**Kick-off memo: unmanned crop-spraying helicopter**

Our dealers sell sprayers to rice and orchard growers whose plots are too wet or too steep for a tractor. They want a small unmanned helicopter that carries the spray instead, flown by radio from the edge of the plot. We plan for 150 a year.

What it has to do:

- Carry 10 litres of spray and put it out within 6 minutes, at a working pressure of 3 bar, over a swath of at least 3.5 m.
- Stay in trim from full to empty.
- Fly for 20 minutes before it needs new energy. The plots have no mains supply.
- Weigh no more than 21 kg without spray and fuel or other consumables, so that two people can lift it.
- Travel in a trailer bed 2.4 m long and 1.8 m wide, with the main blades taken off if need be.
- Keep its rotor turning if the power fails in flight, with control of the tail, so that the pilot can glide it down.
- Stop spraying by itself if the radio link is lost. The pilot, and a helper beside the machine, must each be able to shut down power and spray.
- Work in air of up to 40 °C, in drifting spray, dust and light rain, and be rinsed after use.

Dealers already stock 8 mm spray hose and nozzle bodies with a G1/8 thread, and the machine must take both. They have hand tools only. They must be able to change the power unit without opening the rotor's drive.

We are a machine shop for farm equipment. Our mills have three axes, and we have no room or staff for composite lay-up. Please start with the lift and the power it needs, since the rest follows from them.

## Design

**1. What 30 kg in the air asks for**

I allow 18.5 kg dry, 10 kg of spray and 1.5 kg of fuel: 30 kg, or 294 N. A 2,180 mm rotor sweeps 3.73 m². Ideal hover power is 294 × √(294 / (2 × 1.225 × 3.73)) = 1.67 kW, or about 2.8 kW at 60 % efficiency. At 1,300 rpm (136 rad/s) that is 20 N m. A 1,800 mm rotor would need 3.4 kW.

With tail and losses I count on 3.3 kW. Twenty minutes takes 1.1 kWh, which is over 6 kg of lithium cells at 180 Wh/kg, plus a charger in the field. Petrol wins. An 80 cc two-stroke of 5.5 kW gives the rotor 30 N m continuously and 38 N m at peak.

**2. Spray beside the mast**

One 10 litre tank 200 mm ahead of the mast would shift the trim by 20 N m as it emptied. Two tanks flank the mast instead, each 148 × 216 × 186 mm with 3 mm walls, holding about 5.25 litres. Their suction hoses meet in a tee, which lets the levels even out. The fuel tank stands between them.

**3. From 8,500 to 1,300 rpm**

A single belt stage of 6.5 to 1 would need a pulley about 250 mm across. Two stages let the side plates stand 80 mm apart, with only the 128 mm main gear reaching out through a window in each:

- A 25 mm toothed belt, 24 to 48 teeth, runs from clutch to layshaft. At peak it pulls 5.82 N m / 19.1 mm = 305 N.
- A steel pinion of 19 teeth drives an acetal gear of 62, module 2. The pair runs dry, so no grease collects dust. Peak tooth force is 38 N m / 62 mm = 613 N.

The large pulley holds a roller freewheel rated at 66 N m, against under 13 N m on the layshaft. The tail is driven from the rotor's side of it, so both rotors turn on when the engine stops.

The mast is 15 mm steel tube with a 9 mm bore. At its 6 mm cross hole, 38 N m gives about 95 MPa before stress concentration. Sealed bearings sit in two 12 mm milled decks, dowelled between 2.5 mm aluminium plates. Each deck's rear dowels stand in slots, so hole spacing can't force the plates.

**4. A head that steadies itself**

A bare two-blade head has fewer links but leaves all the damping to the electronics. I add a flybar with paddles. Mixing levers combine its motion with the swashplate's, and the hub's floor stops its tilt at 15°.

- Each blade weighs about 0.6 kg. Its pull is 0.6 × 0.53 × 136² = 5.9 kN, or about 6.2 kN with the grip. A thrust bearing passes this to an M6 screw in the spindle's end: 6,200 / 20.1 = 308 MPa, about half the proof stress of class 8.8, before tightening and fatigue, which have to be worked out before release.
- I take 2 N m to pitch a blade, an estimate to be tested. At 37.5 mm that is 53 N per grip. Three swashplate servos each push 1.6 N m / 22 mm = 73 N continuously, and twice that at peak.

**5. Blades without lay-up**

Carbon blades need a skill we lack. An ash spar carries the pull, a brass nose brings the balance toward the bolt at quarter chord, and a cedar tail keeps the rear light. Two 3 mm aluminium plates, glued and bolted to the root, bear on a 14 mm bush: 5,900 / (14 × 6) = 70 MPa.

**6. The tail**

The tail shaft stands 1,290 mm behind the mast, so the 380 mm tail disc clears the main disc by 10 mm. Peak thrust is 38 / 1.29 = 29 N. In the 30 × 1 mm boom that gives 29 N × 1.08 m / 639 mm³ = about 49 MPa, with no help from the struts.

A shaft drive would need two bevel boxes. A 9 mm belt with a quarter twist inside the boom needs none, and sliding the boom tensions it. A fifth servo works the throttle; the fourth moves the tail's pitch slider. The slider is pulled at its link ball, 24.6 mm from the shaft's axis, so its 30 mm sleeve locks only above a friction of 30 / (2 × 24.6) = 0.61.

**7. Spray, cooling and wiring**

- Four nozzles of 0.5 l/min hang from arms that reach 0.76 m to each side. A strainer, a 2 l/min diaphragm pump and a normally shut valve feed them through 8 mm hose.
- A 110 mm fan on the crank blows through a nylon duct over the cylinder.
- An 11.1 V pack feeds the power board and, through a regulator, the servos. Leads that pass the gears run in trunking outside the plates. Board and radio sit under hoods with foam seals.

**8. Making 150 a year**

- Laser cutting: side plates, trays, belly plate, fin, and the heat shield before its sides are folded. Outlines are free, so windows take out weight.
- Three-axis milling: decks, clamps, hub, grips. Hollow corners get cutter radii.
- Turning, then grinding where bearings run: mast, shafts, spindle.
- Nylon powder printing: duct, hoods, paddles, clips, strut ends. No moulds.
- Rotomoulding: the tanks, with even walls and large radii.
- Injection moulding: only the tail blades, filled from the heel so that fibres run along them.
- Forming over a plug: two ABS canopy halves with draft, glued at the seam.
- Bending and welding: hoops and skids. The hoops are 6061-T4, soft enough to bend cold.
- Bought: engine, servos, pump, valve, belts, pulleys, bearings, ball links, controller, radio.

**9. Assembly and service**

1. Stack shafts and gears between the decks, with both endless belts looped in before the upper deck closes.
2. Add side plates, spacers and boom clamps.
3. Raise the engine into the clutch bell and tension the main belt with jack screws.
4. Fit swashplate, head and electronics.
5. Slide in the boom, twist the belt, pass the tail shaft through it and fit the struts.
6. Hang the landing gear with its spray system, then add canopy and balanced blades.

With the canopy off, the spray tanks unstrapped and its lines and throttle rod undone, the engine drops out forward after eight screws. One fitted screw holds each main blade.

**10. Check against the brief**

| Target | Verdict |
|---|---|
| 10 litres | Met as drawn, with little to spare: about 10.5 when brim-full, of which some 0.3 stays below the mouths of the outlets, and walls about 0.7 mm thicker would use up the rest of the spare. The first tanks must be measured, and enlarged if they fall short |
| Out within 6 minutes | Not shown: 10 / 2 = 5 minutes at 3 bar, which the nozzles don't get yet; to be timed with the stronger pump |
| 3 bar | Missed: pump and nozzles both stand at 2 l/min with nothing spare, yet the pump is rated at 12 V and the pack gives 11.1 V, and valve and hoses take some of the pressure. A stronger pump is needed before release, chosen for the pack's lowest voltage once that loss is measured; it may weigh more and need a larger fuse |
| Swath 3.5 m | To be tested |
| Trim | Met fore and aft for the spray, whose tanks are centred on the mast. The fuel lies 79 mm behind it and shifts the trim by 1.5 × 9.81 × 0.079 = 1.2 N m. A litre more in one spray tank than in the other shifts it sideways by 9.81 × 0.162 = 1.6 N m; both to be tested |
| 20 minutes | To be tested; 1.5 kg at 2 kg/h suggests 45, and the 5 Ah pack lasts 20 at up to 15 A |
| 21 kg dry | Met at an estimated 18.5; to be weighed |
| 2.4 × 1.8 m | Met, 2.10 × 1.58 m with main blades off |
| Glide | Drive met; landing to be tested |
| Radio loss, pilot's stop | Provided in the wiring; to be tested |
| Helper's stop | Missed while the rotor turns: the switch on the side plate lies under its disc, so it is safe to reach only with the rotor at rest. Before release the helper needs a hand-held radio stop that opens the same circuit; what it does if its own signal drops in flight has to be worked out |
| 40 °C, spray, dust, rain, rinsing | To be tested |
| 8 mm hose, G1/8 | Thread met: the nozzle drops end in G1/8. The push-in fittings take hose 8 mm outside; the buyer must say whether the dealers' 8 mm is the bore, which would need other fittings |
| Power unit change | Met: eight screws free the engine, while clutch bell, belts and gears stay in the frame |

Trade-offs, some with a test still due:

- The duct's nylon skirt is 39 mm from the muffler's can and 2 mm from the cylinder's fins, and nylon can melt or burn there. A heat shield of 1 mm stainless sheet therefore stands between can and skirt, held 4 mm off the duct by spacers, with its sides folded to stiffen it. Nothing shields the skirt from the fins: its heat in flight and after a stop must still be measured, and if nylon can't bear it, the skirt must become sheet metal.
- The dry acetal gear needs a life test. Stripped teeth would cut the rotor off from engine and tail in flight, so before release the test must also set the hours after which the gear is replaced.
- The strainer hangs 22 mm above the ground and the pump's outlet hose about 15 mm, so the machine needs a flat landing place. Whether the growers have one must be asked of the buyer; if not, both parts must be raised.
- Hard landings on the soft hoops are untested, and whether the hoops then give more than those 15 mm has to be worked out. The hoops are clamped on, so the landing gear can be changed.
- The hand-holds lie ahead of the balance point, so lifting also takes a hand under the boom. Without it the tail drops; two people, one at each side, have a hand free for it.

The model doesn't have the changes due before release yet: it still has the 2 l/min pump, and it lacks the helper's radio stop.

design.py (build123d, millimetres) builds the pieces and their assembly, and ends with product, the parts list, where each made piece names the folder of its shop programs. Its other words: bodies: what moves as one, the first standing still; joins: how the copies of a body hold; joints: a tree, each at 0 in the pose drawn; stops: copies that meet at the end of a range; loops: pins that close a linkage; couples: gears, screws, belts and cables; cables: drawn only; order: each copy with the way it comes from, and how far; show: about six seconds of the product at work; yearly: how many are made in a year; spec: the ratings, loads, sizes and flows of such a product; drives: what moves each axis; tools: tool points with their payload; balances: it walks, flies, swims or balances. Part 1 of 5:

FILE: design.py
"""Unmanned crop-spraying helicopter: 80 cc two-stroke, two-blade rotor with a flybar on top, 10 litres of spray.

z is up, the skids stand on z = 0, the mast is the z axis and the nose points to -y.
"""

import functools
import math
from bisect import bisect
from contextlib import contextmanager

from build123d import *


# Screws and fits
PITCH = {2.5: 0.45, 3: 0.5, 4: 0.7, 5: 0.8, 6: 1, 8: 1.25}
CLEAR = {3: 3.4, 4: 4.5, 5: 5.5, 6: 6.6}
CAP_HEAD = {2.5: 4.5, 3: 5.5, 4: 7, 5: 8.5, 6: 10}
BUTTON_HEAD = {3: (5.7, 1.65), 4: (7.6, 2.2), 5: (9.5, 2.75), 6: (10.5, 3.3)}
HEX_KEY = {2.5: 2, 3: 2.5, 4: 3, 5: 4, 6: 5}
SHOULDERS = {4: (3, 7, 7, 3, 2), 5: (4, 8, 9, 4, 2.5), 6: (5, 9.5, 10, 4.5, 3), 8: (6, 11, 13, 5.5, 4)}  # thread and its length, head and its height, key
LOCK_NUT = {3: (5.5, 2.4, 4), 4: (7, 3.2, 5), 5: (8, 4.7, 6.2), 6: (10, 5.2, 7)}  # across flats, hexagon, height
JAM_NUT = (5, 8, 4.7)  # ISO 4032: thread, across flats, height
BEARINGS = {"683": (3, 7, 3), "685": (5, 11, 5), "686": (6, 13, 5), "F688": (8, 16, 5), "6800": (10, 19, 5), "6900": (10, 22, 6),
            "6801": (12, 21, 5), "6001": (12, 28, 8), "6002": (15, 32, 9), "6807": (35, 47, 7)}
THRUST_BEARINGS = {"51100": (10, 24, 9), "F6-12M": (6, 12, 4.5)}
WASHERS = {4: (4.3, 9, 0.8), 5: (5.3, 10, 1), 6: (6.4, 12, 1.6)}
LARGE_WASHERS, HEAVY_WASHER = {3: (3.2, 9, 0.8), 4: (4.3, 12, 1), 6: (6.4, 18, 1.6)}, (6.4, 17, 3)
PIVOT_SHIM, FLYBAR_SHIM, GRIP_SHIM, DECK_SHIM, THRUST_SHIM, PULLEY_SHIM = (3, 6, 0.5), (5, 10, 0.5), (10, 16, 1), (12, 18, 1), (17, 24, 1), (8, 14, 1)
LEAD_IN = 0.4
SNUG, SLIP, BOND, RUN = 0.01, 0.02, 0.03, 0.06  # on diameter; BOND is the gap for retaining compound
BONDED = ("683", "6800", "6807")  # thin rings that no shoulder holds against their load; the other seats are N7
SEATS = {name: (outside + (BOND if name in BONDED else -SNUG), width) for name, (_, outside, width) in BEARINGS.items()}

# Canopy rows: y, half width, keel, crown, widest line, share of the chin's crease
CANOPY_ROWS = [(-620, 7, 345, 355, 350, 0), (-617, 20, 335, 365, 350, 0), (-608, 39, 322, 382, 351, 0), (-590, 59, 309, 404, 354, 0.1),
               (-555, 82, 297, 440, 363, 0.3), (-500, 105, 291, 486, 381, 0.6), (-430, 124, 288, 532, 409, 0.9), (-350, 137, 288, 567, 440, 1),
               (-270, 145, 288, 586, 464, 1), (-190, 147, 288, 594, 474, 1), (-100, 137, 288, 594, 476, 1), (-20, 123, 288, 590, 476, 1),
               (35, 119, 288, 586, 476, 1), (100, 119, 288, 582, 476, 1)]
CANOPY_CHIN = [(1, 0), (0.985, 0.14), (0.94, 0.3), (0.86, 0.46), (0.79, 0.58), (0.755, 0.7), (0.72, 0.82), (0.63, 0.93), (0.45, 0.985), (0.22, 0.996)]  # width, depth
CANOPY_WALL, CANOPY_CROWN, CANOPY_DRAFT, GLUE_LINE = 1.5, 2.4, 3, 0.15
CANOPY_TRIM = [(-640, 270, 0), (-360, 270, 0), (-360, 301, 14), (-222, 301, 14), (-196, 392, 40), (60, 432, 30), (92, 478, 24), (62, 524, 30),
               (-92, 566, 14), (-92, 610, 0), (-640, 610, 0)]  # y, z, radius
CANOPY_VENTS, VENT_W = [((81, -300), (70, -240)), ((104, -300), (100, -240)), ((121, -300), (122, -240))], 9  # seen from above
POST_AT, POST_D, NOSE_PINS, NOSE_PIN_L, NOSE_PIN_CONE, BULKHEAD_Y, BULKHEAD_H = (64, 476), 14, 28, 48, 6, -360, 32
SEAM_W, SEAM_T, SEAM_KEEL_END, SEAM_JOINT, SEAM_CROWN_END = 20, 1.2, -364, -400, -96  # the strips behind the seam
GROMMET_HOLE, GROMMET_BORE, GROMMET_D, GROMMET_LIP, GROMMET_SLEEVE_L = 9, 6, 13, 1.5, 4

# Frame
GAP, PLATE_T = 80, 2.5
HALF, OUTER = GAP / 2, GAP / 2 + PLATE_T
Z_FRAME, DECK_T, Z_LOWER, Z_UPPER = 270, 12, 402, 484  # undersides
Z_TOP = Z_UPPER + DECK_T
DECK_FRONT, LOWER_REAR, UPPER_REAR, DECK_SPINE, DECK_ARM = -140, 28, 74, 21, 14
LOWER_SCREWS, UPPER_SCREWS = (-123, -45, 11), (-123, -56, 50)
LOWER_PINS, UPPER_PINS, DECK_PIN, PIN_FLOAT = (-133, 21), (-133, 62), (5, 12), 1  # the rear dowels float fore and aft in slots
BLOCK_ENDS, BLOCK_SCREWS, JACK_X, JACK_L, TAKE_UP = (-18, 22), (-10, 12), 21, 20, (-2, 4)  # clutch and engine slide forward to tension the main belt, aft to slacken it
PLATE_OUTLINE = [(-138, 270, 6), (144, 270, 6), (144, 330, 20), (236, 400, 12), (236, 496, 4),
                 (-24, 496, 4), (-28, 494, 4), (-40, 494, 4), (-44, 496, 4),  # room for the right servo's link at its lowest
                 (-245, 496, 30), (-340, 470, 12), (-340, 404, 10), (-252, 361, 12), (-90, 361, 8), (-90, 292, 8), (-138, 292, 6)]  # the notch lets the engine out with its fan shroud on
PLATE_WINDOWS = [[(-53, 459, 3), (53, 459, 3), (53, 484, 3), (-53, 484, 3)], [(-98, 417, 5), (-64, 417, 5), (-64, 445, 5), (-98, 445, 5)],
                 [(-156, 432, 8), (-118, 432, 8), (-118, 478, 8), (-156, 478, 8)], [(-48, 419, 6), (52, 419, 6), (52, 434, 6), (-48, 434, 6)],
                 [(-42, 288, 8), (8, 288, 8), (8, 306, 8), (-42, 368, 6)], [(22, 312, 8), (120, 312, 8), (120, 394, 8), (-44, 394, 8)],
                 [(116, 414, 8), (198, 414, 8), (198, 476, 8), (116, 476, 8)], [(-280, 432, 8), (-230, 432, 8), (-230, 484, 8), (-280, 470, 8)]]
SPACER_W, TRAY_W, TRAY_L, TRAY_T, TRAY_HOLES = 10, 76, 146, 2, (48, 100)
TRAYS = {"nose": (-280, 416), "battery": (84, 295), "radio": (176, 491)}  # middle, height of the spacers
HANDLE_Y, HANDLE_Z, HANDLE_D, HANDLE_WALL, HANDLE_L = -100, 377, 20, 1.5, 380
COLLAR_D, COLLAR_L = 30, 10
SWITCH_AT, SWITCH_THREAD = (146, 386), 12
SIDE_UNIT_AT, SIDE_UNIT_HOLES = (-255, 455), 70  # ignition on one side, servo regulator on the other
THROTTLE_Y, THROTTLE_Z = -172, 456  # middle of the throttle servo's bracket

# Drive
MODULE, PINION_TEETH, GEAR_TEETH, GEAR_W, BACKLASH = 2, 19, 62, 20, 0.15
Y_LAY = -MODULE * (PINION_TEETH + GEAR_TEETH) / 2
BELT_PITCH, BELT_W, BELT_TEETH, SMALL_TEETH, LARGE_TEETH, BELT_CENTRES = 5, 25, 72, 24, 48, 88
Y_ENGINE = Y_LAY - BELT_CENTRES
TAIL_BELT_PITCH, TAIL_BELT_W, TAIL_BELT_TEETH, FRONT_TEETH, REAR_TEETH = 3, 9, 940, 30, 22
BELT_FORMS = {5: (0.57, 1.97, 3, 1.5), 3: (0.38, 1.2, 1.9, 0.9)}  # 5GT and HTD 3M: pitch line over the tips, groove depth and width, belt's back
PINCH_Y, PINCH_GAP, PINCH_D, PINCH_L = 74, 20, 16, 12  # the rollers that lead the tail belt into the boom
Z_PULLEY, Z_GEAR, FREEWHEEL_PLAY = 416, 462, 0.3  # end play lets the shaft overrun its pulley
Z_RACE = Z_PULLEY - FREEWHEEL_PLAY
MAST_D, MAST_BORE, Z_MAST_TOP, MAST_COLLAR = 15, 9, 654, (24, 10)
LAY_D, JOURNAL_D, FREEWHEEL_D = 14, 12, 25
GEAR_HUB_D, GEAR_FLANGE_D, GEAR_BOLT_R, Z_GEAR_HUB, Z_GEAR_PIN, Z_WEB, WEB_T = 26, 60, 23, 463, 474, 470, 8
GEAR_RIM_BORE, GEAR_WINDOW_D, GEAR_WINDOW_R = 104, 16, 41
Z_MOUNT, MOUNT_T, MOUNT_ENDS, ENGINE_BOLTS, MOUNT_SCREWS = 317, 10, (-70, 118), 44, (91, 109)
HANGER_Y, HANGER_W, HANGER_L, HANGER_SCREWS = -62, 12, 68, (45, 61)
Z_CYLINDER, CRANKCASE_D, CRANK_D = 274, 72, 12
FAN_D, FAN_H, FAN_VANES, Z_FAN = 110, 26, 12, 330
SCROLL_FROM, SCROLL_TO, DUCT_W, DUCT_L, DUCT_KNEE = (-36, 58), (200, 90), 94, 131, 85  # inside; the scroll's ends are angle and radius
SHROUD_H, SHROUD_WALL, SHROUD_BOLTS, SKIRT_FROM, SKIRT_H, APRON_H, LID_T, LID_EAR_T, INLET_D = 30, 2, (36, 124), -46, 58, 41, 1.5, 4, 88
SHIELD_T, SHIELD_GAP, SHIELD_LIP, SHIELD_ENDS, SHIELD_SCREWS, PLUG_HOLE = 1, 4, 10, (-91, 18), [(x, z) for x in (-30, 30) for z in (-8, 12)], 24  # heights from the shroud's foot
Z_CLUTCH, CLUTCH_T, CLUTCH_D, CLUTCH_GAP, CLUTCH_LEAF, LEAF_SWEEP, LINING_D, BELL_D = 368, 10, 56, 0.25, 2.8, 28, 59, 64
SHOE_RING, SHOE_GAP, SHOE_SWEEP, SHOE_TURNS = 13, 4.6, 145, (20, 200)  # the slot that frees each shoe
Z_BELL, Z_PILOT, Z_BELL_TOP, Z_CLUTCH_SHAFT, Z_BELL_PIN, BELL_BOSS_D, SENSOR_R, SENSOR_L = 367.5, 380, 384, 391, 398, 28, 27, 38
EXHAUST_Y, EXHAUST_Z, EXHAUST_BOLTS = -67, -81, 40  # from the crank and the mounting face

# Servos and ball links
SERVO_L, SERVO_W, SERVO_UP, SERVO_DOWN, SERVO_AXIS, SERVO_EARS, EAR_T, EAR_HOLES = 40.4, 20, 10, 26.7, 10.1, 54.5, 2.5, (49.5, 10)
SERVO_MID, HORN_R, HORN_FACE = SERVO_AXIS - SERVO_L / 2, 22, 16.6
BRACKET_L, BRACKET_T, BRACKET_H, BRACKET_HOLES = 57, 8, 23, (-21, -7, 21)  # height of the servo's axis over its foot
BALL_D, BALL_OFF, BALL_FLAT, LINK_L, LINK_THREAD = 8, 7, 3.3, 18, 10
RADIUS_LINK_L, RADIUS_LINK_W = 12, 10

# Rotor head
AZIMUTH, COLLECTIVE, CONING, TEETER, TEETER_STOP = 30, 5, 1, 2.5, 15
Z_HUB, Z_FLYBAR, Z_WASHOUT, Z_SWASH, Z_HUB_FOOT, Z_HUB_BOLT, HUB_BOLT = 665, 711, 613, 568, 633, 643, (6, 25)
ROTOR_D, BLADE_BOLT, CHORD, BLADE_T, ROOT_T, ROOT_W, ROOT_HEEL, ROOT_BUSH_D, BLADE_BOLT_D = 2180, 118, 80, 10.5, 25, 40, 23, 14, 8
SPAR, BLADE_GLUE, PAD_END, ROOT_END, FAIRING_END = (-14.5, 16), 0.15, 72, 100, 200  # from the blade's bolt, which stands at a quarter of the chord
ROOT_PLATE_T, ROOT_BOLTS, WEIGHT_PIN, WEIGHT_PIN_X = 3, [(x, y) for x in (30, 58) for y in (-9, 9)], (2, 16), range(160, 900, 240)
HUB_L, HUB_D, HUB_NECK, CHEEK_IN, CHEEK_W, SPINDLE_D = 67, 28, (30, 24), 9, 16, 10
HUB_BORE, DAMPER_D, DAMPER_L, DAMPER_SQUEEZE = 12, 16, 12, 0.2  # the spindle floats in the bore on two bushes, which the grips squeeze lengthwise
GRIP_IN, GRIP_OUT, GRIP_D, FORK_D, FORK_IN, FORK_W, FORK_H = 35, 132, 30, 42, 90, 28, 36
GRIP_BEARING, SPINDLE_END, ARM_SCREWS = 66, 82, (48, 60)
LEVER_T, SHIM_T, MIXER_X, MIXER_Y, MIXER_ARMS, MIXER_BOSS, MIXER_SPACER, MIXER_EYE_T = 6, 0.5, 13.5, 24, (-13.5, 17.5), (14, 18), (5.3, 8, 8), 7
SEESAW_L, SEESAW_H, SEESAW_BALL = 80, 15, (20, 33)
FLYBAR_D, FLYBAR_L, FLYBAR_SPAN, PADDLE_L, PADDLE_CHORD, PADDLE_T = 5, 600, 850, 150, 80, 11
PADDLE_SKIN, PADDLE_CHAMBER, PADDLE_INSERT, PADDLE_WEIGHT, PADDLE_WEIGHT_Y = 1, (5, 51), (7, 40), (6, 128), -14
CONTROL_R, CONTROL_Y, CONTROL_T = 30, 20, 9
WASHOUT_SIZE, WASHOUT_X, WASHOUT_PIN, WASHOUT_PIN_L, WASHOUT_BUSH = (32, 31, 20), 8, 11.5, 36, (15, 17, 15)
SWASH_FLAT, SWASH_ARM, SWASH_BEARING, SERVO_ANGLES = 24, 45, -14, (90, 210, 330)
SWASH_BALL, SWASH_RACE_W = (25, 30, 14), 10  # ball, outside, width
SWASH_IN = SWASH_FLAT + BALL_OFF
GUIDE_Y, GUIDE_H, GUIDE_W, GUIDE_T, GUIDE_FOOT, GUIDE_SCREWS, GUIDE_PIN_D, ROLLER_D = 68, 102, 44, 8, 9, 34, 4, 6
SWASH_SWING, GUIDE_SLOT = 55, (-24.5, 22.5)  # the controller mixes the three servos within -3 to +12 degrees of collective and 10 degrees of tilt

# Tail
Y_TAIL, Z_TAIL, TAIL_ROTOR_D, TAIL_AZIMUTH, TAIL_PITCH = 1290, 454, 380, 30, 8
BOOM_D, BOOM_WALL, BOOM_FROM, BOOM_TO, BOOM_CLAMPS = 30, 1, 88, 1262, (100, 214)
CLAMP_T, CLAMP_D, CLAMP_SCREWS, PINCH_R, SLIT = 14, 38, (-31, -22), 23, 3
STRUT_D, STRUT_WALL, STRUT_Y, STRUT_EYE_T, STRUT_SOCKET, EAR_W = 8, 1, 800, 6, (14, 34), 14
CASE_W, CASE_L, CASE_SCREWS, TAIL_PLATE_T, TAIL_SPACER_Y, TAIL_GUIDE_Z = 36, 40, ((-60, -19), (-36, -19)), 4, 20, 18
TAIL_SHAFT_D, TAIL_HUB_X, SLEEVE_X, SLEEVE_L, SLEEVE_NOSE, YOKE_R, YOKE_T = 8, 73, 29, 30, 12, 16, 8
TAIL_GRIP_IN, TAIL_GRIP_OUT, TAIL_GRIP_D, TAIL_FORK_IN, TAIL_FORK_H, TAIL_SLOT, TAIL_BOLT, TAIL_BLADE_T, TAIL_CHORD = 9, 56, 22, 35, 20, 13.2, 48, 4.4, 36
TAIL_BOLT_D, TAIL_BUSH_D, TAIL_FLANGE_D, TAIL_ROOT_W, TAIL_HEEL = 5, 8, 16, 22, 11
TAIL_JOURNAL, TAIL_LUG, TAIL_SERVO_Z, TAIL_HORN_LEAN = 29, 22, -43, 18
FIN_T = 2
FIN_OUTLINE = [(-70, -10, 5), (-24, -10, 5), (-24, -115, 20), (30, -200, 6), (14, -210, 6), (-62, -120, 25)]

# Landing gear and tanks
HOOP_Y, HOOP_Z, HOOP_D, HOOP_WALL, HOOP_BEND, SPLAY = 120, 259, 16, 1.5, 48, 23
SKID_X, SKID_D, SKID_WALL, SKID_FRONT, SKID_REAR, TOE_ANGLE, TOE_BEND, TOE_L = 214, 20, 1.5, -215, 240, 35, 80, 85
HOOP_CLAMP_T, HOOP_CLAMP_W, HOOP_CLAMP_SCREWS, HOOP_CLAMP_HOLES = 14, 34, 25, ((-6, 18), (6, 18))
BAR_Z, BAR_W, BAR_WALL, BAR_L, BAR_BOLTS = 135, 20, 1.5, 356, (60, 168)
BAR_Y, Z_BELLY, BELLY_T, BELLY_W, PAD_T = HOOP_Y - (HOOP_D + BAR_W) / 2, BAR_Z + BAR_W / 2, 2, 412, 3
Z_TANK = Z_BELLY + BELLY_T + PAD_T
TANK_X, TANK_SIZE, TANK_R, TANK_WALL, NECK_AT = 162, (148, 216, 186), 20, 3, (26, 0)
FUEL_SIZE, FUEL_Y, FUEL_NECK, FUEL_NIPPLE = (250, 148, 94), 79, (79, 0), 10  # its length lies fore and aft
NECK_D, NECK_H, NECK_PITCH, NECK_THREAD, CAP_D = 45, 18, 2, 12, 52
STRAP_W, STRAP_Y, FUEL_STRAPS, STRAP_T, PAD_SIZE, PAD_Y, FUEL_PADS = 20, 54, (-2, 76), 1.2, (96, 16), 78, (-2, 102)

# Spray boom
ARM_D, ARM_WALL, ARM_RISE, ARM_ROOT, ARM_L, ARM_BOLT, BLOCK_L, SPIGOT_L = 12, 1, 7, (184, 134), 578, 12, 30, 28
NOZZLES, HOSE_DROP, HOSE_D, HOSE_BORE = (76, 574), 19, 8, 6  # along the arm
NOZZLE_TURNS = {-1: (0, 180), 1: (250, 270)}  # where each anti-drip valve points
FITTING_D, FITTING_L, FITTING_SOCKET, FITTING_STEM, DROP_AF, DROP_L, NOZZLE_L = 13, 22, 14, 13, 14, 20, 65
G_EIGHTH, G_PITCH = 9.73, 0.907  # G1/8
PUMP_AT, VALVE_AT, STRAINER_AT = (-36, -40), (62, -46), (-46, 28)  # under the belly plate
PUMP_HOLES, UNIT_HOLES, Z_SUCTION, Z_FEED = (70, 36), 16, 129, 100
BULKHEAD_THREAD, OUTLET_SEAL, SEAL_GAP, CLIP_W, CLIP_AT = 14, (14, 20, 1.5), 1.2, 9, 14

# Electrics
BOARD_SIZE, BOARD_T, BOARD_GAP = (68, 112), 1.6, 8
SOCKETS = {"battery": (22, 34), "regulator": (22, -34), "signals": (-5, -51), "stop switch": (-26, 38), "pump": (-26, 14), "valve": (-26, -8), "ignition": (-26, -30)}
BATTERY_SIZE, BATTERY_R = (42, 104, 44), 4
CONTROLLER_SIZE, RECEIVER_SIZE, REGULATOR_SIZE, IGNITION_SIZE = (36, 44, 20), (28, 40, 14), (58, 30, 14), (58, 38, 24)
HOOD_SIZE, HOOD_WALL, HOOD_LIP, HOOD_EAR_T, HOOD_SCREWS = (76, 130, 50), 1.5, 4, 3, (64, 138)
SEAL_T, SEAL_LEADS, SEAL_PITCH, SEAL_ROW, SEAL_HOLE = 4, 9, 6, 40, 4
TRUNK_W, TRUNK_Z, TRUNK_FROM, TRUNK_TO, TRUNK_TIES, LANE = 16, 448, -112, 62, (-106, 58), 4.4  # cable trunking outside each side plate
LEAD_CLIP_AT, LEAD_CLIP_RISE, BOOM_LEAD_R, BOOM_TIES, TAIL_TIES = (-70, 345), 3.8, 16.8, (290, 505, 720), (880, 1120)

X, Y, Z = Vector(1, 0, 0), Vector(0, 1, 0), Vector(0, 0, 1)
CUT = Mode.SUBTRACT


def sin(degrees):
    return math.sin(math.radians(degrees))


def cos(degrees):
    return math.cos(math.radians(degrees))


def tan(degrees):
    return math.tan(math.radians(degrees))


# Features, used inside BuildPart

def block(xs, ys, zs, mode=Mode.ADD):
    with Locations((sum(xs) / 2, sum(ys) / 2, sum(zs) / 2)):
        Box(abs(xs[1] - xs[0]), abs(ys[1] - ys[0]), abs(zs[1] - zs[0]), mode=mode)


def cylinder(at, way, d, length):
    return Solid.make_cylinder(d / 2, length, Plane(Vector(at), z_dir=way))


def boss(at, way, d, length):
    add(cylinder(at, way, d, length))


def hole(at, way, d, depth):
    add(cylinder(at, way, d, depth), mode=CUT)


def holes(spots, way, d, depth):
    add([cylinder(at, way, d, depth) for at in spots], mode=CUT)


def tapped(at, way, d, depth):
    """A blind thread with its tapping hole."""
    add([cylinder(at, way, d, depth), cylinder(at, way, round((d - PITCH[d]) * 20) / 20, depth + 2 * PITCH[d])], mode=CUT)


def seat(at, way, d, depth):
    """A bore with a lead-in."""
    add([cylinder(at, way, d, depth), Solid.make_cone(d / 2 + LEAD_IN, d / 2, LEAD_IN, Plane(Vector(at), z_dir=way))], mode=CUT)


def outline(corners):
    """A face through corners (x, y) or (x, y, radius)."""
    with BuildSketch() as face:
        Polygon(*[c[:2] for c in corners], align=None)
        for c in corners:
            if len(c) > 2 and c[2]:
                fillet(face.vertices().sort_by_distance((c[0], c[1], 0))[0], c[2])
    found = face.sketch.face()
    return found if found.normal_at().Z > 0 else -found


def prism(face, start, end, plane=Plane.XY, mode=Mode.ADD):
    extrude(plane.offset(start) * face, amount=end - start, dir=plane.z_dir, mode=mode)


def turned(profile, plane=Plane.XY, mode=Mode.ADD):
    """Revolves corners (diameter, z) about the plane's normal."""
    side = Plane(plane.origin, plane.x_dir, -plane.y_dir)
    revolve(side * outline([(d / 2, z) for d, z in profile]), Axis(plane.origin, plane.z_dir), mode=mode)


def shaft(d, start, end, bore=0, edge=LEAD_IN):
    """The profile of a plain shaft or sleeve with chamfered ends."""
    return [(bore, start), (d - 2 * edge, start), (d, start + edge), (d, end - edge), (d - 2 * edge, end), (bore, end)]


def hexagon(across, start, end, plane=Plane.XY, mode=Mode.ADD):
    prism(outline([(across / 2 / cos(30) * cos(a), across / 2 / cos(30) * sin(a)) for a in range(0, 360, 60)]), start, end, plane, mode)


def slot(a, b, width):
    with BuildSketch() as face:
        with Locations(Location(((a[0] + b[0]) / 2, (a[1] + b[1]) / 2, 0), math.degrees(math.atan2(b[1] - a[1], b[0] - a[0])))):
            SlotCenterToCenter(math.dist(a, b), width)
    return face.sketch.face()


def oblong(xs, ys, radius):
    return outline([(xs[0], ys[0], radius), (xs[1], ys[0], radius), (xs[1], ys[1], radius), (xs[0], ys[1], radius)])


def hull(circles):
    """The face that a taut band makes round circles (x, y, radius), listed anticlockwise."""
    spans, edges = [], []
    for (x0, y0, r0), (x1, y1, r1) in zip(circles, circles[1:] + circles[:1]):
        side = math.degrees(math.atan2(y1 - y0, x1 - x0) - math.acos((r0 - r1) / math.hypot(x1 - x0, y1 - y0)))
        spans.append((side, (x0 + r0 * cos(side), y0 + r0 * sin(side)), (x1 + r1 * cos(side), y1 + r1 * sin(side))))
    for (x, y, r), (before, _, start), (after, end, far) in zip(circles, spans[-1:] + spans, spans):
        middle = before + (after - before) % 360 / 2
        if r:
            edges.append(Edge.make_three_point_arc(start, (x + r * cos(middle), y + r * sin(middle)), end))
        edges.append(Edge.make_line(end, far))
    return Face(Wire(edges))


def lever(*eyes):
    """A face round a row of circles (x, radius)."""
    return hull([(x, 0, r) for x, r in eyes + eyes[-2:0:-1]])


def blended(face, radius):
    """The face with its hollow corners rounded for the cutter."""
    ends = [(e @ t, (e % t) * (1 - 2 * t)) for e in face.edges() for t in (0, 1)]
    between = lambda v: sum((way for at, way in ends if (at - Vector(v)).length < 0.001), Vector())
    return face.fillet_2d(radius, [v for v in face.vertices() if between(v).length > 0.05 and not face.is_inside(Vector(v) + between(v) * 0.05)])


def keyway(at, width, reach, length):
    """In a hub whose bore runs along z, toward +x."""
    block((0, reach), (-(width + RUN) / 2, (width + RUN) / 2), (at, at + length), CUT)


def corners_of(size):
    return [(sx * size[0] / 2, sy * size[1] / 2) for sx in (-1, 1) for sy in (-1, 1)]


SIDE = Plane.YZ  # sketch in (y, z), extrude along +x
FRONT = Plane.XZ  # sketch in (x, z), extrude along -y


# Canopy

def smooth(rows, count):
    """Rows at even steps on curves that pass through the given ones without overshoot."""
    steps = [math.hypot(b[0] - a[0], b[1] - a[1]) ** 0.75 for a, b in zip(rows, rows[1:])]
    rates = [[(v - u) / h for u, v in zip(a, b)] for a, b, h in zip(rows, rows[1:], steps)]
    slopes = [rates[0], *([2 * p * q / (p + q) if p * q > 0 else 0 for p, q in zip(a, b)] for a, b in zip(rates, rates[1:])), rates[-1]]
    starts, out = [sum(steps[:k]) for k in range(len(steps))], []
    for i in range(count):
        s = i * sum(steps) / (count - 1)
        k = bisect(starts, s) - 1
        t, h = (s - starts[k]) / steps[k], steps[k]
        out.append([(1 + 2 * t) * (1 - t) ** 2 * a + t * (1 - t) ** 2 * h * p + t * t * (3 - 2 * t) * b + t * t * (t - 1) * h * q
                    for a, b, p, q in zip(rows[k], rows[k + 1], slopes[k], slopes[k + 1])])
    return out


def canopy_section(y, width, keel, crown, mid, crease):
    """Points of one half, from the keel to the crown."""
    count, lean = len(CANOPY_CHIN), tan(CANOPY_DRAFT) * width
    lower = [(w * crease + cos(90 * k / count) * (1 - crease), d * crease + sin(90 * k / count) * (1 - crease)) for k, (w, d) in enumerate(CANOPY_CHIN)] + [(0, 1)]
    upper = [(w / (scale := (w ** CANOPY_CROWN + h ** CANOPY_CROWN) ** (1 / CANOPY_CROWN)), h / scale) for w, h in [(abs(cos(a)), sin(a)) for a in range(10, 91, 10)]]
    return ([Vector(width * w, y, mid - d * (mid - keel - lean * w * d)) for w, d in lower[::-1]]
            + [Vector(width * w, y, mid + h * (crown - mid - lean * w * h)) for w, h in upper])


@functools.cache
def pod(inset=0.0, skirt=6.0):
    """Half of the pod, set in by inset and carried past the middle by skirt."""
    grid, wires = [canopy_section(*row) for row in smooth(CANOPY_ROWS, 26)], []
    for i, row in enumerate(grid):
        before, after = grid[max(i - 1, 0)], grid[min(i + 1, len(grid) - 1)]
        normals = [(row[min(j + 1, len(row) - 1)] - row[max(j - 1, 0)]).cross(after[j] - before[j]).normalized() for j in range(len(row))]
        back = inset * sum(n.Y for n in normals) / len(normals)
        points = [p + Y * back + Vector(n.X, 0, n.Z) * ((inset - back * n.Y) / (n.X ** 2 + n.Z ** 2)) for p, n in zip(row, normals)]
        ends = [Vector(0, p.Y, p.Z) for p in (points[0], points[-1])]
        ways = [Vector(1, 0, tan(CANOPY_DRAFT)), Vector(-1, 0, tan(CANOPY_DRAFT))]
        curve = Edge.make_spline([ends[0], *points[1:-1], ends[1]], [w * (a - b).length for w, a, b in zip(ways, ends, (points[1], points[-2]))],
                                 parameters=list(range(len(points))), scale=False)
        foot = [ends[0] - ways[0] * skirt, ends[1] + ways[1] * skirt]
        wires.append(Wire([Edge.make_line(foot[0], ends[0]), curve, Edge.make_line(ends[1], foot[1]), Edge.make_line(foot[1], foot[0])]))
    return Solid.make_loft(wires)


@functools.cache
def make_canopy_left():
    with BuildPart() as canopy:
        add(pod())
        add(pod(CANOPY_WALL, 8.0), mode=CUT)
        prism(outline(CANOPY_TRIM), GLUE_LINE / 2, 200, SIDE, Mode.INTERSECT)
        for a, b in CANOPY_VENTS:
            prism(slot(a, b, VENT_W), POST_AT[1], Z_HUB, mode=CUT)
        hole((0, *POST_AT), X, GROMMET_HOLE, 200)
    return canopy.part


def make_canopy_right():
    with BuildPart() as canopy:
        add(make_canopy_left())
        mirror(about=Plane.YZ, mode=Mode.REPLACE)
    return canopy.part


def make_canopy_bulkhead():
    half, web = BULKHEAD_H / 2, (BULKHEAD_Y - CANOPY_WALL, BULKHEAD_Y)
    z = TRAYS["nose"][1]
    with BuildPart() as bulkhead:
        block((0, 150), web, (z - half, z + half))
        for rib in ((z - half, z - half + 2), (z + half - 2, z + half)):
            block((0, 150), (BULKHEAD_Y - 10, BULKHEAD_Y), rib)
        block((126, 150), (BULKHEAD_Y - 16, BULKHEAD_Y), (z - half, z + half))
        add(pod(CANOPY_WALL + 0.1), mode=Mode.INTERSECT)
        hole((NOSE_PINS / 2, BULKHEAD_Y, z), -Y, GROMMET_HOLE, CANOPY_WALL)
        for x in (50, 76, 102):
            hole((x, BULKHEAD_Y, z), -Y, 18, CANOPY_WALL)
        mirror(about=Plane.YZ)
    return bulkhead.part


def seam_strip(side_view):
    """It is bent into one half as it is glued, laps the other from inside, and holds their edges flush."""
    with BuildPart() as strip:
        add(pod(CANOPY_WALL + 0.1))
        prism(outline(side_view), 0, SEAM_W / 2, SIDE, Mode.INTERSECT)
        add(pod(CANOPY_WALL + 0.1 + SEAM_T, 8.0), mode=CUT)
        mirror(about=Plane.YZ)
    return strip.part


def make_nose_strip():
    return seam_strip([(-640, 270), (SEAM_KEEL_END, 270), (SEAM_KEEL_END, 350), (SEAM_JOINT, 350), (SEAM_JOINT, 610), (-640, 610)])


def make_crown_strip():
    return seam_strip([(SEAM_JOINT + 1, 450), (SEAM_CROWN_END, 450), (SEAM_CROWN_END, 610), (SEAM_JOINT + 1, 610)])


def make_canopy_pin():  # pressed into the nose spacer; its cone finds the grommet from 2.5 mm aside
    root, shank = GROMMET_BORE + SLIP, GROMMET_BORE - 0.2
    with BuildPart() as part:
        turned([(0, 0), (root - 2 * LEAD_IN, 0), (root, LEAD_IN), (root, NOSE_PIN_L / 2 - 2), (shank, NOSE_PIN_L / 2), (shank, NOSE_PIN_L - NOSE_PIN_CONE), (1, NOSE_PIN_L), (0, NOSE_PIN_L)])
    return part.part


POST_L = CANOPY_ROWS[-1][1] - CANOPY_WALL - GROMMET_LIP - OUTER


def make_canopy_post():
    with BuildPart() as post:
        turned(shaft(POST_D, 0, POST_L))
        tapped((0, 0, 0), Z, 4, 12)
        tapped((0, 0, POST_L), -Z, 4, 12)
    return post.part


# Frame

def spacer_spots(tray):
    y, z = TRAYS[tray]
    return [(y + s * TRAY_HOLES[1] / 2, z) for s in (-1, 1)]


DECK_SPOTS, DECK_PIN_SPOTS, BLOCK_SPOTS = [[(y, z + DECK_T / 2) for z, ys in zip((Z_LOWER, Z_UPPER), rows) for y in ys]
                                           for rows in ((LOWER_SCREWS, UPPER_SCREWS), (LOWER_PINS, UPPER_PINS), 2 * [[Y_ENGINE + y for y in BLOCK_SCREWS]])]
MOUNT_SPOTS = [(Y_ENGINE + y, Z_MOUNT + MOUNT_T / 2) for y in MOUNT_SCREWS] + [(Y_ENGINE + HANGER_Y, Z_MOUNT + MOUNT_T + z) for z in HANGER_SCREWS]
HANGERS = [(s * (HALF - HANGER_W / 2), HANGER_Y) for s in (-1, 1)]
PINCH_SPOT = (PINCH_Y, Z_TAIL - PINCH_L / 2 - SHIM_T - SPACER_W / 2)
PINCH_X = (PINCH_GAP + PINCH_D) / 2
TIE_SPOTS = [(y, TRUNK_Z + s * (TRUNK_W + 1) / 2) for y in TRUNK_TIES for s in (-1, 1)]
SPACER_SPOTS = [spot for tray in TRAYS for spot in spacer_spots(tray)]
BOOM_SPOTS = [(y, Z_TAIL + z) for y in BOOM_CLAMPS for z in CLAMP_SCREWS]
HOOP_SPOTS = [(s * HOOP_Y + y, HOOP_Z + z) for s in (-1, 1) for y, z in HOOP_CLAMP_HOLES]
UNIT_SPOTS = [(SIDE_UNIT_AT[0] + s * SIDE_UNIT_HOLES / 2, SIDE_UNIT_AT[1]) for s in (-1, 1)]
THROTTLE_SPOTS = [(THROTTLE_Y, THROTTLE_Z + z) for z in BRACKET_HOLES[::2]]
STRUT_SPOT = spacer_spots("battery")[1]


def side_plate_blank():
    flat = Plane((0, -Z_FRAME, 0))
    drilled = [(CLEAR[4], DECK_SPOTS + SPACER_SPOTS + BOOM_SPOTS + HOOP_SPOTS + [POST_AT, PINCH_SPOT]), (CLEAR[3], UNIT_SPOTS + THROTTLE_SPOTS + TIE_SPOTS),
               (HANDLE_D + 0.2, [(HANDLE_Y, HANDLE_Z)]), (SWITCH_THREAD + 0.3, [SWITCH_AT]), (8, [(y, Z_TAIL + PINCH_R) for y in BOOM_CLAMPS])]
    with BuildPart() as plate:
        prism(outline(PLATE_OUTLINE), 0, PLATE_T, flat)
        for window in PLATE_WINDOWS:
            prism(outline(window), 0, PLATE_T, flat, CUT)
        for d, spots in drilled:
            holes([(y, z - Z_FRAME) for y, z in spots], Z, d, PLATE_T)
        for d, spots in ((CLEAR[4], BLOCK_SPOTS), (CLEAR[5], MOUNT_SPOTS)):
            for y, z in spots:
                prism(slot((y + TAKE_UP[0], z), (y + TAKE_UP[1], z), d), 0, PLATE_T, flat, CUT)
    return plate.part


PIN_HOLES = [(y, z - Z_FRAME) for y, z in DECK_PIN_SPOTS[::2]]  # a deck's front dowel places it
PIN_SLOTS = [[(y + s * PIN_FLOAT, z - Z_FRAME) for s in (-1, 1)] for y, z in DECK_PIN_SPOTS[1::2]]  # its rear dowel only keeps it level
PIN_SLOT_W = DECK_PIN[0] + RUN


def make_side_plate():
    with BuildPart() as plate:
        add(side_plate_blank())
        holes(PIN_HOLES, Z, DECK_PIN[0], PLATE_T)
        for ends in PIN_SLOTS:
            prism(slot(*ends, PIN_SLOT_W), 0, PLATE_T, mode=CUT)
    return plate.part


def deck(rear, screws, pins, wide_from, seats_up):
    """A spine with the seats of mast and layshaft, and arms out to the side plates."""
    with BuildSketch() as plan:
        add(oblong((-DECK_SPINE, DECK_SPINE), (DECK_FRONT, rear), 1))
        for y in screws + pins:
            add(oblong((-HALF, HALF), (y - DECK_ARM / 2, rear if y >= wide_from else y + DECK_ARM / 2), 1.5))
    with BuildPart() as part:
        prism(blended(plan.sketch.face(), 7), 0, DECK_T)
        for ys in ((DECK_FRONT + 14, Y_LAY - 21), (Y_LAY + 21, -45 if wide_from < 0 else -23)):
            prism(oblong((-14, 14), ys, 6.5), 0, DECK_T, mode=CUT)
        for y, name in ((0, "6002"), (Y_LAY, "6001")):
            outside, width = SEATS[name]
            hole((0, y, 0), Z, BEARINGS[name][1] - 4, DECK_T)
            seat((0, y, DECK_T if seats_up else 0), -Z if seats_up else Z, outside, width)
        for s in (-1, 1):
            for y in screws:
                tapped((s * HALF, y, DECK_T / 2), -X * s, 4, 11)
            holes([(s * HALF, y, DECK_T / 2) for y in pins], -X * s, *DECK_PIN)
    return part.part


def make_lower_deck():
    return deck(LOWER_REAR, LOWER_SCREWS, LOWER_PINS, LOWER_REAR, True)


def make_clutch_block():  # one for each bearing of the clutch shaft; its jack screws push on the deck behind it
    front, rear = BLOCK_ENDS
    with BuildSketch() as plan:
        add(oblong((-HALF, HALF), BLOCK_ENDS, 1.5))
        add(slot((0, 0), (0, -SENSOR_R), 15))
    with BuildPart() as part:
        prism(blended(plan.sketch.face(), 7), 0, DECK_T)
        hole((0, 0, 0), Z, BEARINGS["6001"][1] - 4, DECK_T)
        seat((0, 0, DECK_T), -Z, *SEATS["6001"])
        hole((0, -SENSOR_R, 0), Z, 8, DECK_T)  # M8 for the speed sensor
        for s in (-1, 1):
            hole((s * JACK_X, rear, DECK_T / 2), -Y, 4, 14)
            hole((s * JACK_X, front, DECK_T / 2), Y, CLEAR[4], rear - front - 14)
            for y in BLOCK_SCREWS:
                tapped((s * HALF, y, DECK_T / 2), -X * s, 4, 11)
    return part.part


def servo_place(angle):
    """A swashplate servo lies on its side, its output pointing away from the mast."""
    ears = SWASH_ARM - HORN_FACE
    return Rot(0, 0, angle) * Location(Plane((ears, HORN_R, Z_TOP + BRACKET_H), -Y, X))


def bracket_place(servo, flipped):
    return servo * Location((SERVO_MID, 0, 0), (0, 0, 180 * flipped))


def bracket_feet(place, holes):
    return [(place * Pos(x, -BRACKET_H, -BRACKET_T / 2)).position for x in holes]


DECK_FEET = [p for angle in SERVO_ANGLES for p in bracket_feet(bracket_place(servo_place(angle), True), BRACKET_HOLES[:2])]
GUIDE_FEET = [Vector(s * GUIDE_SCREWS / 2, GUIDE_Y, Z_TOP) for s in (-1, 1)]
SINK, LINK_ROOM = 3.2, 14
LINK_LOWEST = (servo_place(SERVO_ANGLES[1]) * Rot(0, 0, SWASH_SWING) * Pos(HORN_R, 0, HORN_FACE + BALL_OFF)).position  # the right servo's link dips to the deck's edge


def make_upper_deck():
    with BuildPart() as part:
        add(deck(UPPER_REAR, UPPER_SCREWS, UPPER_PINS, UPPER_SCREWS[1], False))
        prism(oblong((-22, 22), (33, 58), 6.5), 0, DECK_T, mode=CUT)
        hole((-HALF, round(LINK_LOWEST.Y), 0), Z, LINK_ROOM, DECK_T)
        for d, depth in ((CLEAR[3], DECK_T), (6.2, SINK)):
            holes([(p.X, p.Y, 0) for p in DECK_FEET], Z, d, depth)
        holes([(p.X, p.Y, 0) for p in GUIDE_FEET], Z, 3, DECK_T)
    return part.part


def make_engine_mount():  # screwed to the side plates at its rear, and hung from them at its front
    with BuildPart() as mount:
        prism(oblong((-HALF, HALF), MOUNT_ENDS, 2), 0, MOUNT_T)
        hole((0, 0, 0), Z, 30, MOUNT_T)
        prism(oblong((-22, 22), (70, 108), 6.5), 0, MOUNT_T, mode=CUT)
        for s in (-1, 1):
            prism(oblong((-22, 22), (s * 32, s * 54), 6.5), 0, MOUNT_T, mode=CUT)
            prism(oblong((s * 33, s * 50), (-42, 76), 6.5), 0, MOUNT_T, mode=CUT)
            for y in MOUNT_SCREWS:
                tapped((s * HALF, y, MOUNT_T / 2), -X * s, 5, 11)
        with Locations(*[(x, y, MOUNT_T) for x, y in corners_of((ENGINE_BOLTS, ENGINE_BOLTS))]):
            CounterBoreHole(CLEAR[5] / 2, 4.75, 5.2, MOUNT_T)
        holes(corners_of(SHROUD_BOLTS), Z, 3, MOUNT_T)
        holes(HANGERS, Z, CLEAR[5], MOUNT_T)
    return mount.part


def make_engine_hanger():
    with BuildPart() as hanger:
        block((-HANGER_W / 2, HANGER_W / 2), (-HANGER_W / 2, HANGER_W / 2), (0, HANGER_L))
        tapped((0, 0, 0), Z, 5, 12)
        holes([(-HANGER_W / 2, 0, z) for z in HANGER_SCREWS], X, 5, HANGER_W)
    return hanger.part


def spacer_bar(x, d):
    """Tapped at each end, and through at x to each side."""
    with BuildPart() as spacer:
        Box(GAP, SPACER_W, SPACER_W)
        for s in (-1, 1):
            tapped((s * HALF, 0, 0), -X * s, 4, 11)
            hole((s * x, 0, SPACER_W / 2), -Z, d, SPACER_W)
    return spacer.part


def make_frame_spacer():
    return spacer_bar(TRAY_HOLES[0] / 2, 3)


def make_roller_bar():
    return spacer_bar(PINCH_X, 5)


def make_belt_roller():
    with BuildPart() as roller:
        turned(shaft(PINCH_D, 0, PINCH_L, SEATS["685"][0]))
        seat((0, 0, PINCH_L), -Z, SEATS["685"][0], PINCH_L)
    return roller.part


def make_nose_spacer():
    with BuildPart() as spacer:
        add(make_frame_spacer())
        for s in (-1, 1):
            hole((s * NOSE_PINS / 2, -SPACER_W / 2, 0), Y, GROMMET_BORE, SPACER_W)
    return spacer.part


def make_tray():
    with BuildPart() as tray:
        prism(oblong((-TRAY_W / 2, TRAY_W / 2), (-TRAY_L / 2, TRAY_L / 2), 3), 0, TRAY_T)
        holes(corners_of(TRAY_HOLES) + corners_of(HOOD_SCREWS), Z, CLEAR[3], TRAY_T)
    return tray.part


HOOD_ROOM = (HOOD_SIZE[0] / 2 - HOOD_WALL, HOOD_SIZE[1] / 2 - HOOD_WALL, HOOD_SIZE[2] - HOOD_WALL)  # to each side, to each end, and up


def make_hood():  # it keeps spray and rain off a tray's electrics; a seal slides into its open end
    (x, y, z), half = HOOD_ROOM, HOOD_SIZE[1] / 2
    with BuildPart() as hood:
        block((-TRAY_W / 2, TRAY_W / 2), (-half, half), (0, HOOD_SIZE[2]))
        fillet(hood.edges().group_by(Axis.Z)[-1] + hood.edges().filter_by(Axis.Z), HOOD_WALL)
        block((-x, x), (-y, y - SEAL_T - HOOD_WALL), (0, z), CUT)
        block((-x, x), (y - SEAL_T, y), (0, z), CUT)
        block((HOOD_LIP - x, x - HOOD_LIP), (0, half), (0, z - HOOD_LIP), CUT)
        for a, b in corners_of((2, 2)):
            prism(oblong((a * (HOOD_SCREWS[0] / 2 - 5), a * TRAY_W / 2), (b * y, b * TRAY_L / 2), 1.5), 0, HOOD_EAR_T)
        holes(corners_of(HOOD_SCREWS), Z, CLEAR[3], HOOD_EAR_T)
    return hood.part


def seal_hole(k):
    """Counted from the middle one."""
    return k * SEAL_PITCH, SEAL_ROW - HOOD_ROOM[2] / 2


def make_lead_seal():  # closed-cell foam; a knife cut from each hole to the edge lets its lead in, and is left out
    x, _, z = HOOD_ROOM
    with BuildPart() as seal:
        block((-x, x), (-z / 2, z / 2), (0, SEAL_T))
        holes([seal_hole(k - SEAL_LEADS // 2) for k in range(SEAL_LEADS)], Z, SEAL_HOLE, SEAL_T)
    return seal.part


def tube(d, wall, length):
    with BuildPart() as part:
        boss((0, 0, 0), Z, d, length)
        hole((0, 0, 0), Z, d - 2 * wall, length)
    return part.part


def make_cross_tube():  # a hand-hold at each side, over the front of the tanks; the boom is the third
    return tube(HANDLE_D, HANDLE_WALL, HANDLE_L)


def make_tube_collar():
    with BuildPart() as collar:
        turned(shaft(COLLAR_D, 0, COLLAR_L, HANDLE_D + 0.1))
        hole((COLLAR_D / 2, 0, COLLAR_L / 2), -X, 4, COLLAR_D / 2)
    return collar.part


def make_boom_clamp():
    low, high = CLAMP_SCREWS[0] - 5, CLAMP_SCREWS[1] + 5
    with BuildSketch() as plan:
        Circle(CLAMP_D / 2)
        add(oblong((-EAR_W / 2 - 2, EAR_W / 2 + 2), (0, PINCH_R + 5), 2))
        add(outline([(-HALF, low, 1.5), (-24, low, 2), (-17, -27, 5), (17, -27, 5), (24, low, 2), (HALF, low, 1.5), (HALF, high, 1.5), (15, high), (15, 0), (-15, 0), (-15, high), (-HALF, high, 1.5)]))
    with BuildPart() as clamp:
        prism(blended(plan.sketch.face(), 3.5), -CLAMP_T / 2, CLAMP_T / 2)
        hole((0, 0, -CLAMP_T / 2), Z, BOOM_D, CLAMP_T)
        block((-SLIT / 2, SLIT / 2), (0, 40), (-CLAMP_T, CLAMP_T), CUT)
        hole((0, PINCH_R, 0), X, CLEAR[4], 20)
        hole((0, PINCH_R, 0), -X, 4, 20)
        for s in (-1, 1):
            for y in CLAMP_SCREWS:
                tapped((s * HALF, y, 0), -X * s, 4, 11)
    return clamp.part

def make_servo_bracket():
    window = SERVO_L / 2 + 0.3
    with BuildPart() as bracket:
        prism(oblong((-BRACKET_L / 2, BRACKET_L / 2), (-BRACKET_H, SERVO_W / 2 - 1), 1.5), -BRACKET_T, 0)
        prism(oblong((-window, window), (-SERVO_W / 2 - 1.5, 20), 3.2), -BRACKET_T, 0, mode=CUT)
        holes(corners_of(EAR_HOLES), -Z, 3, BRACKET_T)
        for x in BRACKET_HOLES:
            tapped((x, -BRACKET_H, -BRACKET_T / 2), Y, 3, 9)
    return bracket.part


def make_swash_guide():
    mid = Z_SWASH - Z_TOP
    with BuildPart() as guide:
        prism(outline([(-GUIDE_W / 2, 0, 1), (GUIDE_W / 2, 0, 1), (GUIDE_W / 2, GUIDE_FOOT, 1), (10, GUIDE_FOOT, 3.2), (7.5, GUIDE_H, 6), (-7.5, GUIDE_H, 6), (-10, GUIDE_FOOT, 3.2),
                       (-GUIDE_W / 2, GUIDE_FOOT, 1)]), -GUIDE_T / 2, GUIDE_T / 2)
        prism(slot((0, mid + GUIDE_SLOT[0]), (0, mid + GUIDE_SLOT[1]), ROLLER_D + 0.1), -GUIDE_T, GUIDE_T, mode=CUT)
        for s in (-1, 1):
            hole((s * GUIDE_SCREWS / 2, 0, 0), Y, CLEAR[3], GUIDE_FOOT)
    return guide.part


# Engine and transmission

def make_fan():
    top = Z_CLUTCH - Z_FAN
    with BuildPart() as fan:
        boss((0, 0, 0), Z, FAN_D, 2)
        boss((0, 0, 0), Z, 24, top)
        for k in range(FAN_VANES):
            prism(Rot(0, 0, 360 * k / FAN_VANES) * slot((34, 5), (FAN_D / 2 - 2, -5), 2.5), 2, FAN_H)
        seat((0, 0, top), -Z, CRANK_D, top)
        keyway(0, 4, CRANK_D / 2 + 1.8, top)
    return fan.part


def scroll(share, out=0):
    """A point of the scroll's wall, from its tongue (0) to its mouth (1)."""
    angle, radius = [a + (b - a) * share for a, b in zip(SCROLL_FROM, SCROLL_TO)]
    return Vector((radius + out) * cos(angle), (radius + out) * sin(angle), 0)


LID_EARS = [scroll(share, SHROUD_WALL + 4) for share in (0.2, 0.53, 0.87)] + [Vector(s * (DUCT_W / 2 + SHROUD_WALL + 4), 12 - DUCT_L, 0) for s in (-1, 1)]


def shroud_plan(wall):
    """The scroll widens the way the fan turns, and opens forward into the duct."""
    half, end = DUCT_W / 2 + wall, -DUCT_L - wall
    with BuildSketch() as plan:
        with BuildLine():
            for k in range(0, 8, 2):
                ThreePointArc(*[scroll((k + j) / 8, wall) for j in range(3)])
            Polyline(scroll(1, wall), (-half, -DUCT_KNEE - wall / 3), (-half, end), (half, end), (half, SKIRT_FROM), scroll(0, wall))
        make_face()
    return plan.sketch.face()


def lid_plan():
    with BuildSketch() as plan:
        add(shroud_plan(SHROUD_WALL))
        with Locations(*LID_EARS):
            Circle(5.5)
    return plan.sketch.face()


def hanger_holes(depth):
    for x, y in HANGERS:
        prism(Pos(x, y) * oblong(*2 * [(-HANGER_W / 2 - 0.4, HANGER_W / 2 + 0.4)], 0.4), 0, depth, mode=CUT)


def make_fan_shroud():  # its duct turns the air down over the cylinder, and its skirt keeps it between the fins
    half = DUCT_W / 2
    with BuildPart() as shroud:
        prism(shroud_plan(SHROUD_WALL), 0, SHROUD_H)
        prism(lid_plan(), SHROUD_H - LID_EAR_T, SHROUD_H)
        block((-half, half), (-DUCT_L - SHROUD_WALL, -DUCT_L), (-APRON_H, 0))
        front = -DUCT_L - SHROUD_WALL
        skirt = outline([(SKIRT_FROM, 0), (front, 0), (front, -APRON_H), (front + SKIRT_H - APRON_H, -SKIRT_H), (SKIRT_FROM, -SKIRT_H)])  # cut back from the hot muffler
        for x in (-half - SHROUD_WALL, half):
            prism(skirt, x, x + SHROUD_WALL, SIDE)
        prism(shroud_plan(0), SHROUD_WALL, SHROUD_H, mode=CUT)
        block((-half, half), (-DUCT_L, MOUNT_ENDS[0]), (0, SHROUD_WALL), CUT)
        hanger_holes(SHROUD_WALL)
        hole((0, 0, 0), Z, 30, SHROUD_WALL)
        holes(corners_of(SHROUD_BOLTS), Z, CLEAR[3], SHROUD_WALL)
        holes(LID_EARS, Z, CLEAR[3], SHROUD_H)
        holes([(x, front, z) for x, z in SHIELD_SCREWS], Y, CLEAR[3], SHROUD_WALL)
    return shroud.part


def make_heat_shield():  # between the hot muffler and the shroud's nylon; the spark plug passes through it
    half, back = DUCT_W / 2 + SHROUD_WALL + 5, -DUCT_L - SHROUD_WALL - SHIELD_GAP
    inner, front, end = half - SHIELD_T, back - SHIELD_T, back + SHIELD_LIP
    with BuildPart() as shield:
        prism(outline([(-half, end), (-half, front, 2), (half, front, 2), (half, end), (inner, end), (inner, back, 1), (-inner, back, 1), (-inner, end)]), *SHIELD_ENDS)
        hole((0, front, CYLINDER - MOUNT_T), Y, PLUG_HOLE, SHIELD_T)
        holes([(x, front, z) for x, z in SHIELD_SCREWS], Y, CLEAR[3], SHIELD_T)
    return shield.part


def make_shroud_lid():
    with BuildPart() as lid:
        prism(lid_plan(), 0, LID_T)
        hole((0, 0, 0), Z, INLET_D, LID_T)
        hanger_holes(LID_T)
        holes(LID_EARS, Z, CLEAR[3], LID_T)
    return lid.part


LEAF_RING = CLUTCH_D / 2 - CLUTCH_LEAF - SHOE_GAP / 2


def make_clutch_rotor():
    with BuildSketch() as gap:
        SlotArc(Edge.make_circle(SHOE_RING, start_angle=0, end_angle=SHOE_SWEEP), SHOE_GAP)
        SlotArc(Edge.make_circle(LEAF_RING, start_angle=0, end_angle=LEAF_SWEEP), SHOE_GAP)
        add(slot((SHOE_RING, 0), (LEAF_RING, 0), SHOE_GAP))
        add(Rot(0, 0, SHOE_SWEEP) * slot((SHOE_RING, 0), (CLUTCH_D / 2 + SHOE_GAP, 0), SHOE_GAP))
    with BuildPart() as rotor:
        boss((0, 0, 0), Z, CLUTCH_D, CLUTCH_T)
        for turn in SHOE_TURNS:
            prism(Rot(0, 0, turn) * gap.sketch.face(), 0, CLUTCH_T, mode=CUT)
        seat((0, 0, CLUTCH_T), -Z, CRANK_D, CLUTCH_T)
        keyway(0, 4, CRANK_D / 2 + 1.8, CLUTCH_T)
    return rotor.part


PILOT_SEAT = BEARINGS["6801"][1] + SLIP


def make_clutch_bell():  # the pilot bearing on the crank slides into it, and centres the shoes in the lining
    roof, top, floor, nose = [z - Z_BELL for z in (Z_PILOT, Z_BELL_TOP, Z_CLUTCH_SHAFT, Z_LOWER + 4)]
    with BuildPart() as bell:
        turned([(LINING_D + 1, 0), (BELL_D, 0), (BELL_D, top - 1), (BELL_D - 2, top), (BELL_BOSS_D, top), (BELL_BOSS_D, floor + 2), (BELL_BOSS_D - 2, floor + 3), (20, floor + 3),
                (20, nose - 4), (17, nose - 2.5), (17, nose), (JOURNAL_D + 0.8, nose), (JOURNAL_D, nose - LEAD_IN), (JOURNAL_D, floor), (PILOT_SEAT, floor),
                (PILOT_SEAT, roof + LEAD_IN), (PILOT_SEAT + 2 * LEAD_IN, roof), (LINING_D, roof), (LINING_D, 0.5)])
        hole((0, -10, Z_BELL_PIN - Z_BELL), Y, 4, 20)
        for s in (-1, 1):
            hole((s * SENSOR_R, 0, top), -Z, 4.1, 2)
    return bell.part


def make_clutch_lining():
    with BuildPart() as lining:
        turned(shaft(LINING_D - 0.05, 0, CLUTCH_T + 2, CLUTCH_D + 2 * CLUTCH_GAP, 0.3))
    return lining.part


KEY_L = 25
CLUTCH_SHAFT = (Z_CLUTCH_SHAFT, Z_UPPER + BEARINGS["6001"][2])


def key_slot(d, width, depth, middle):
    """In a shaft along z, on its +x side."""
    prism(slot((0, middle - (KEY_L - width) / 2), (0, middle + (KEY_L - width) / 2), width), d / 2 - depth, d, SIDE, CUT)


def make_clutch_shaft():
    start, end = CLUTCH_SHAFT
    with BuildPart() as part:
        turned(shaft(JOURNAL_D, 0, end - start))
        key_slot(JOURNAL_D, 4, 2.5, Z_PULLEY + 15 - start)
        hole((0, -JOURNAL_D, Z_BELL_PIN - start), Y, 4, 2 * JOURNAL_D)
    return part.part


Z_LAYSHAFT, Z_LAY_KEY = Z_LOWER + 4, Z_GEAR


def make_layshaft():  # its largest seat is the race of an HFL2530 freewheel
    collar, race_from, race_to, seat_to, end = [z - Z_LAYSHAFT for z in (Z_LOWER + DECK_T, Z_RACE, Z_FRONT_PULLEY, Z_GEAR + GEAR_W, CLUTCH_SHAFT[1])]
    with BuildPart() as part:
        turned([(0, 0), (JOURNAL_D - 0.8, 0), (JOURNAL_D, LEAD_IN), (JOURNAL_D, collar), (17, collar), (17, collar + 0.5), (FRONT_HUB, collar + 0.5), (FRONT_HUB, race_from),
                (FREEWHEEL_D, race_from), (FREEWHEEL_D, race_to - LEAD_IN), (FREEWHEEL_D - 0.8, race_to), (LAY_D, race_to), (LAY_D, seat_to - LEAD_IN),
                (LAY_D - 0.8, seat_to), (JOURNAL_D, seat_to), (JOURNAL_D, end - LEAD_IN), (JOURNAL_D - 0.8, end), (0, end)])
        key_slot(LAY_D, 5, 3, Z_LAY_KEY - Z_LAYSHAFT)
    return part.part
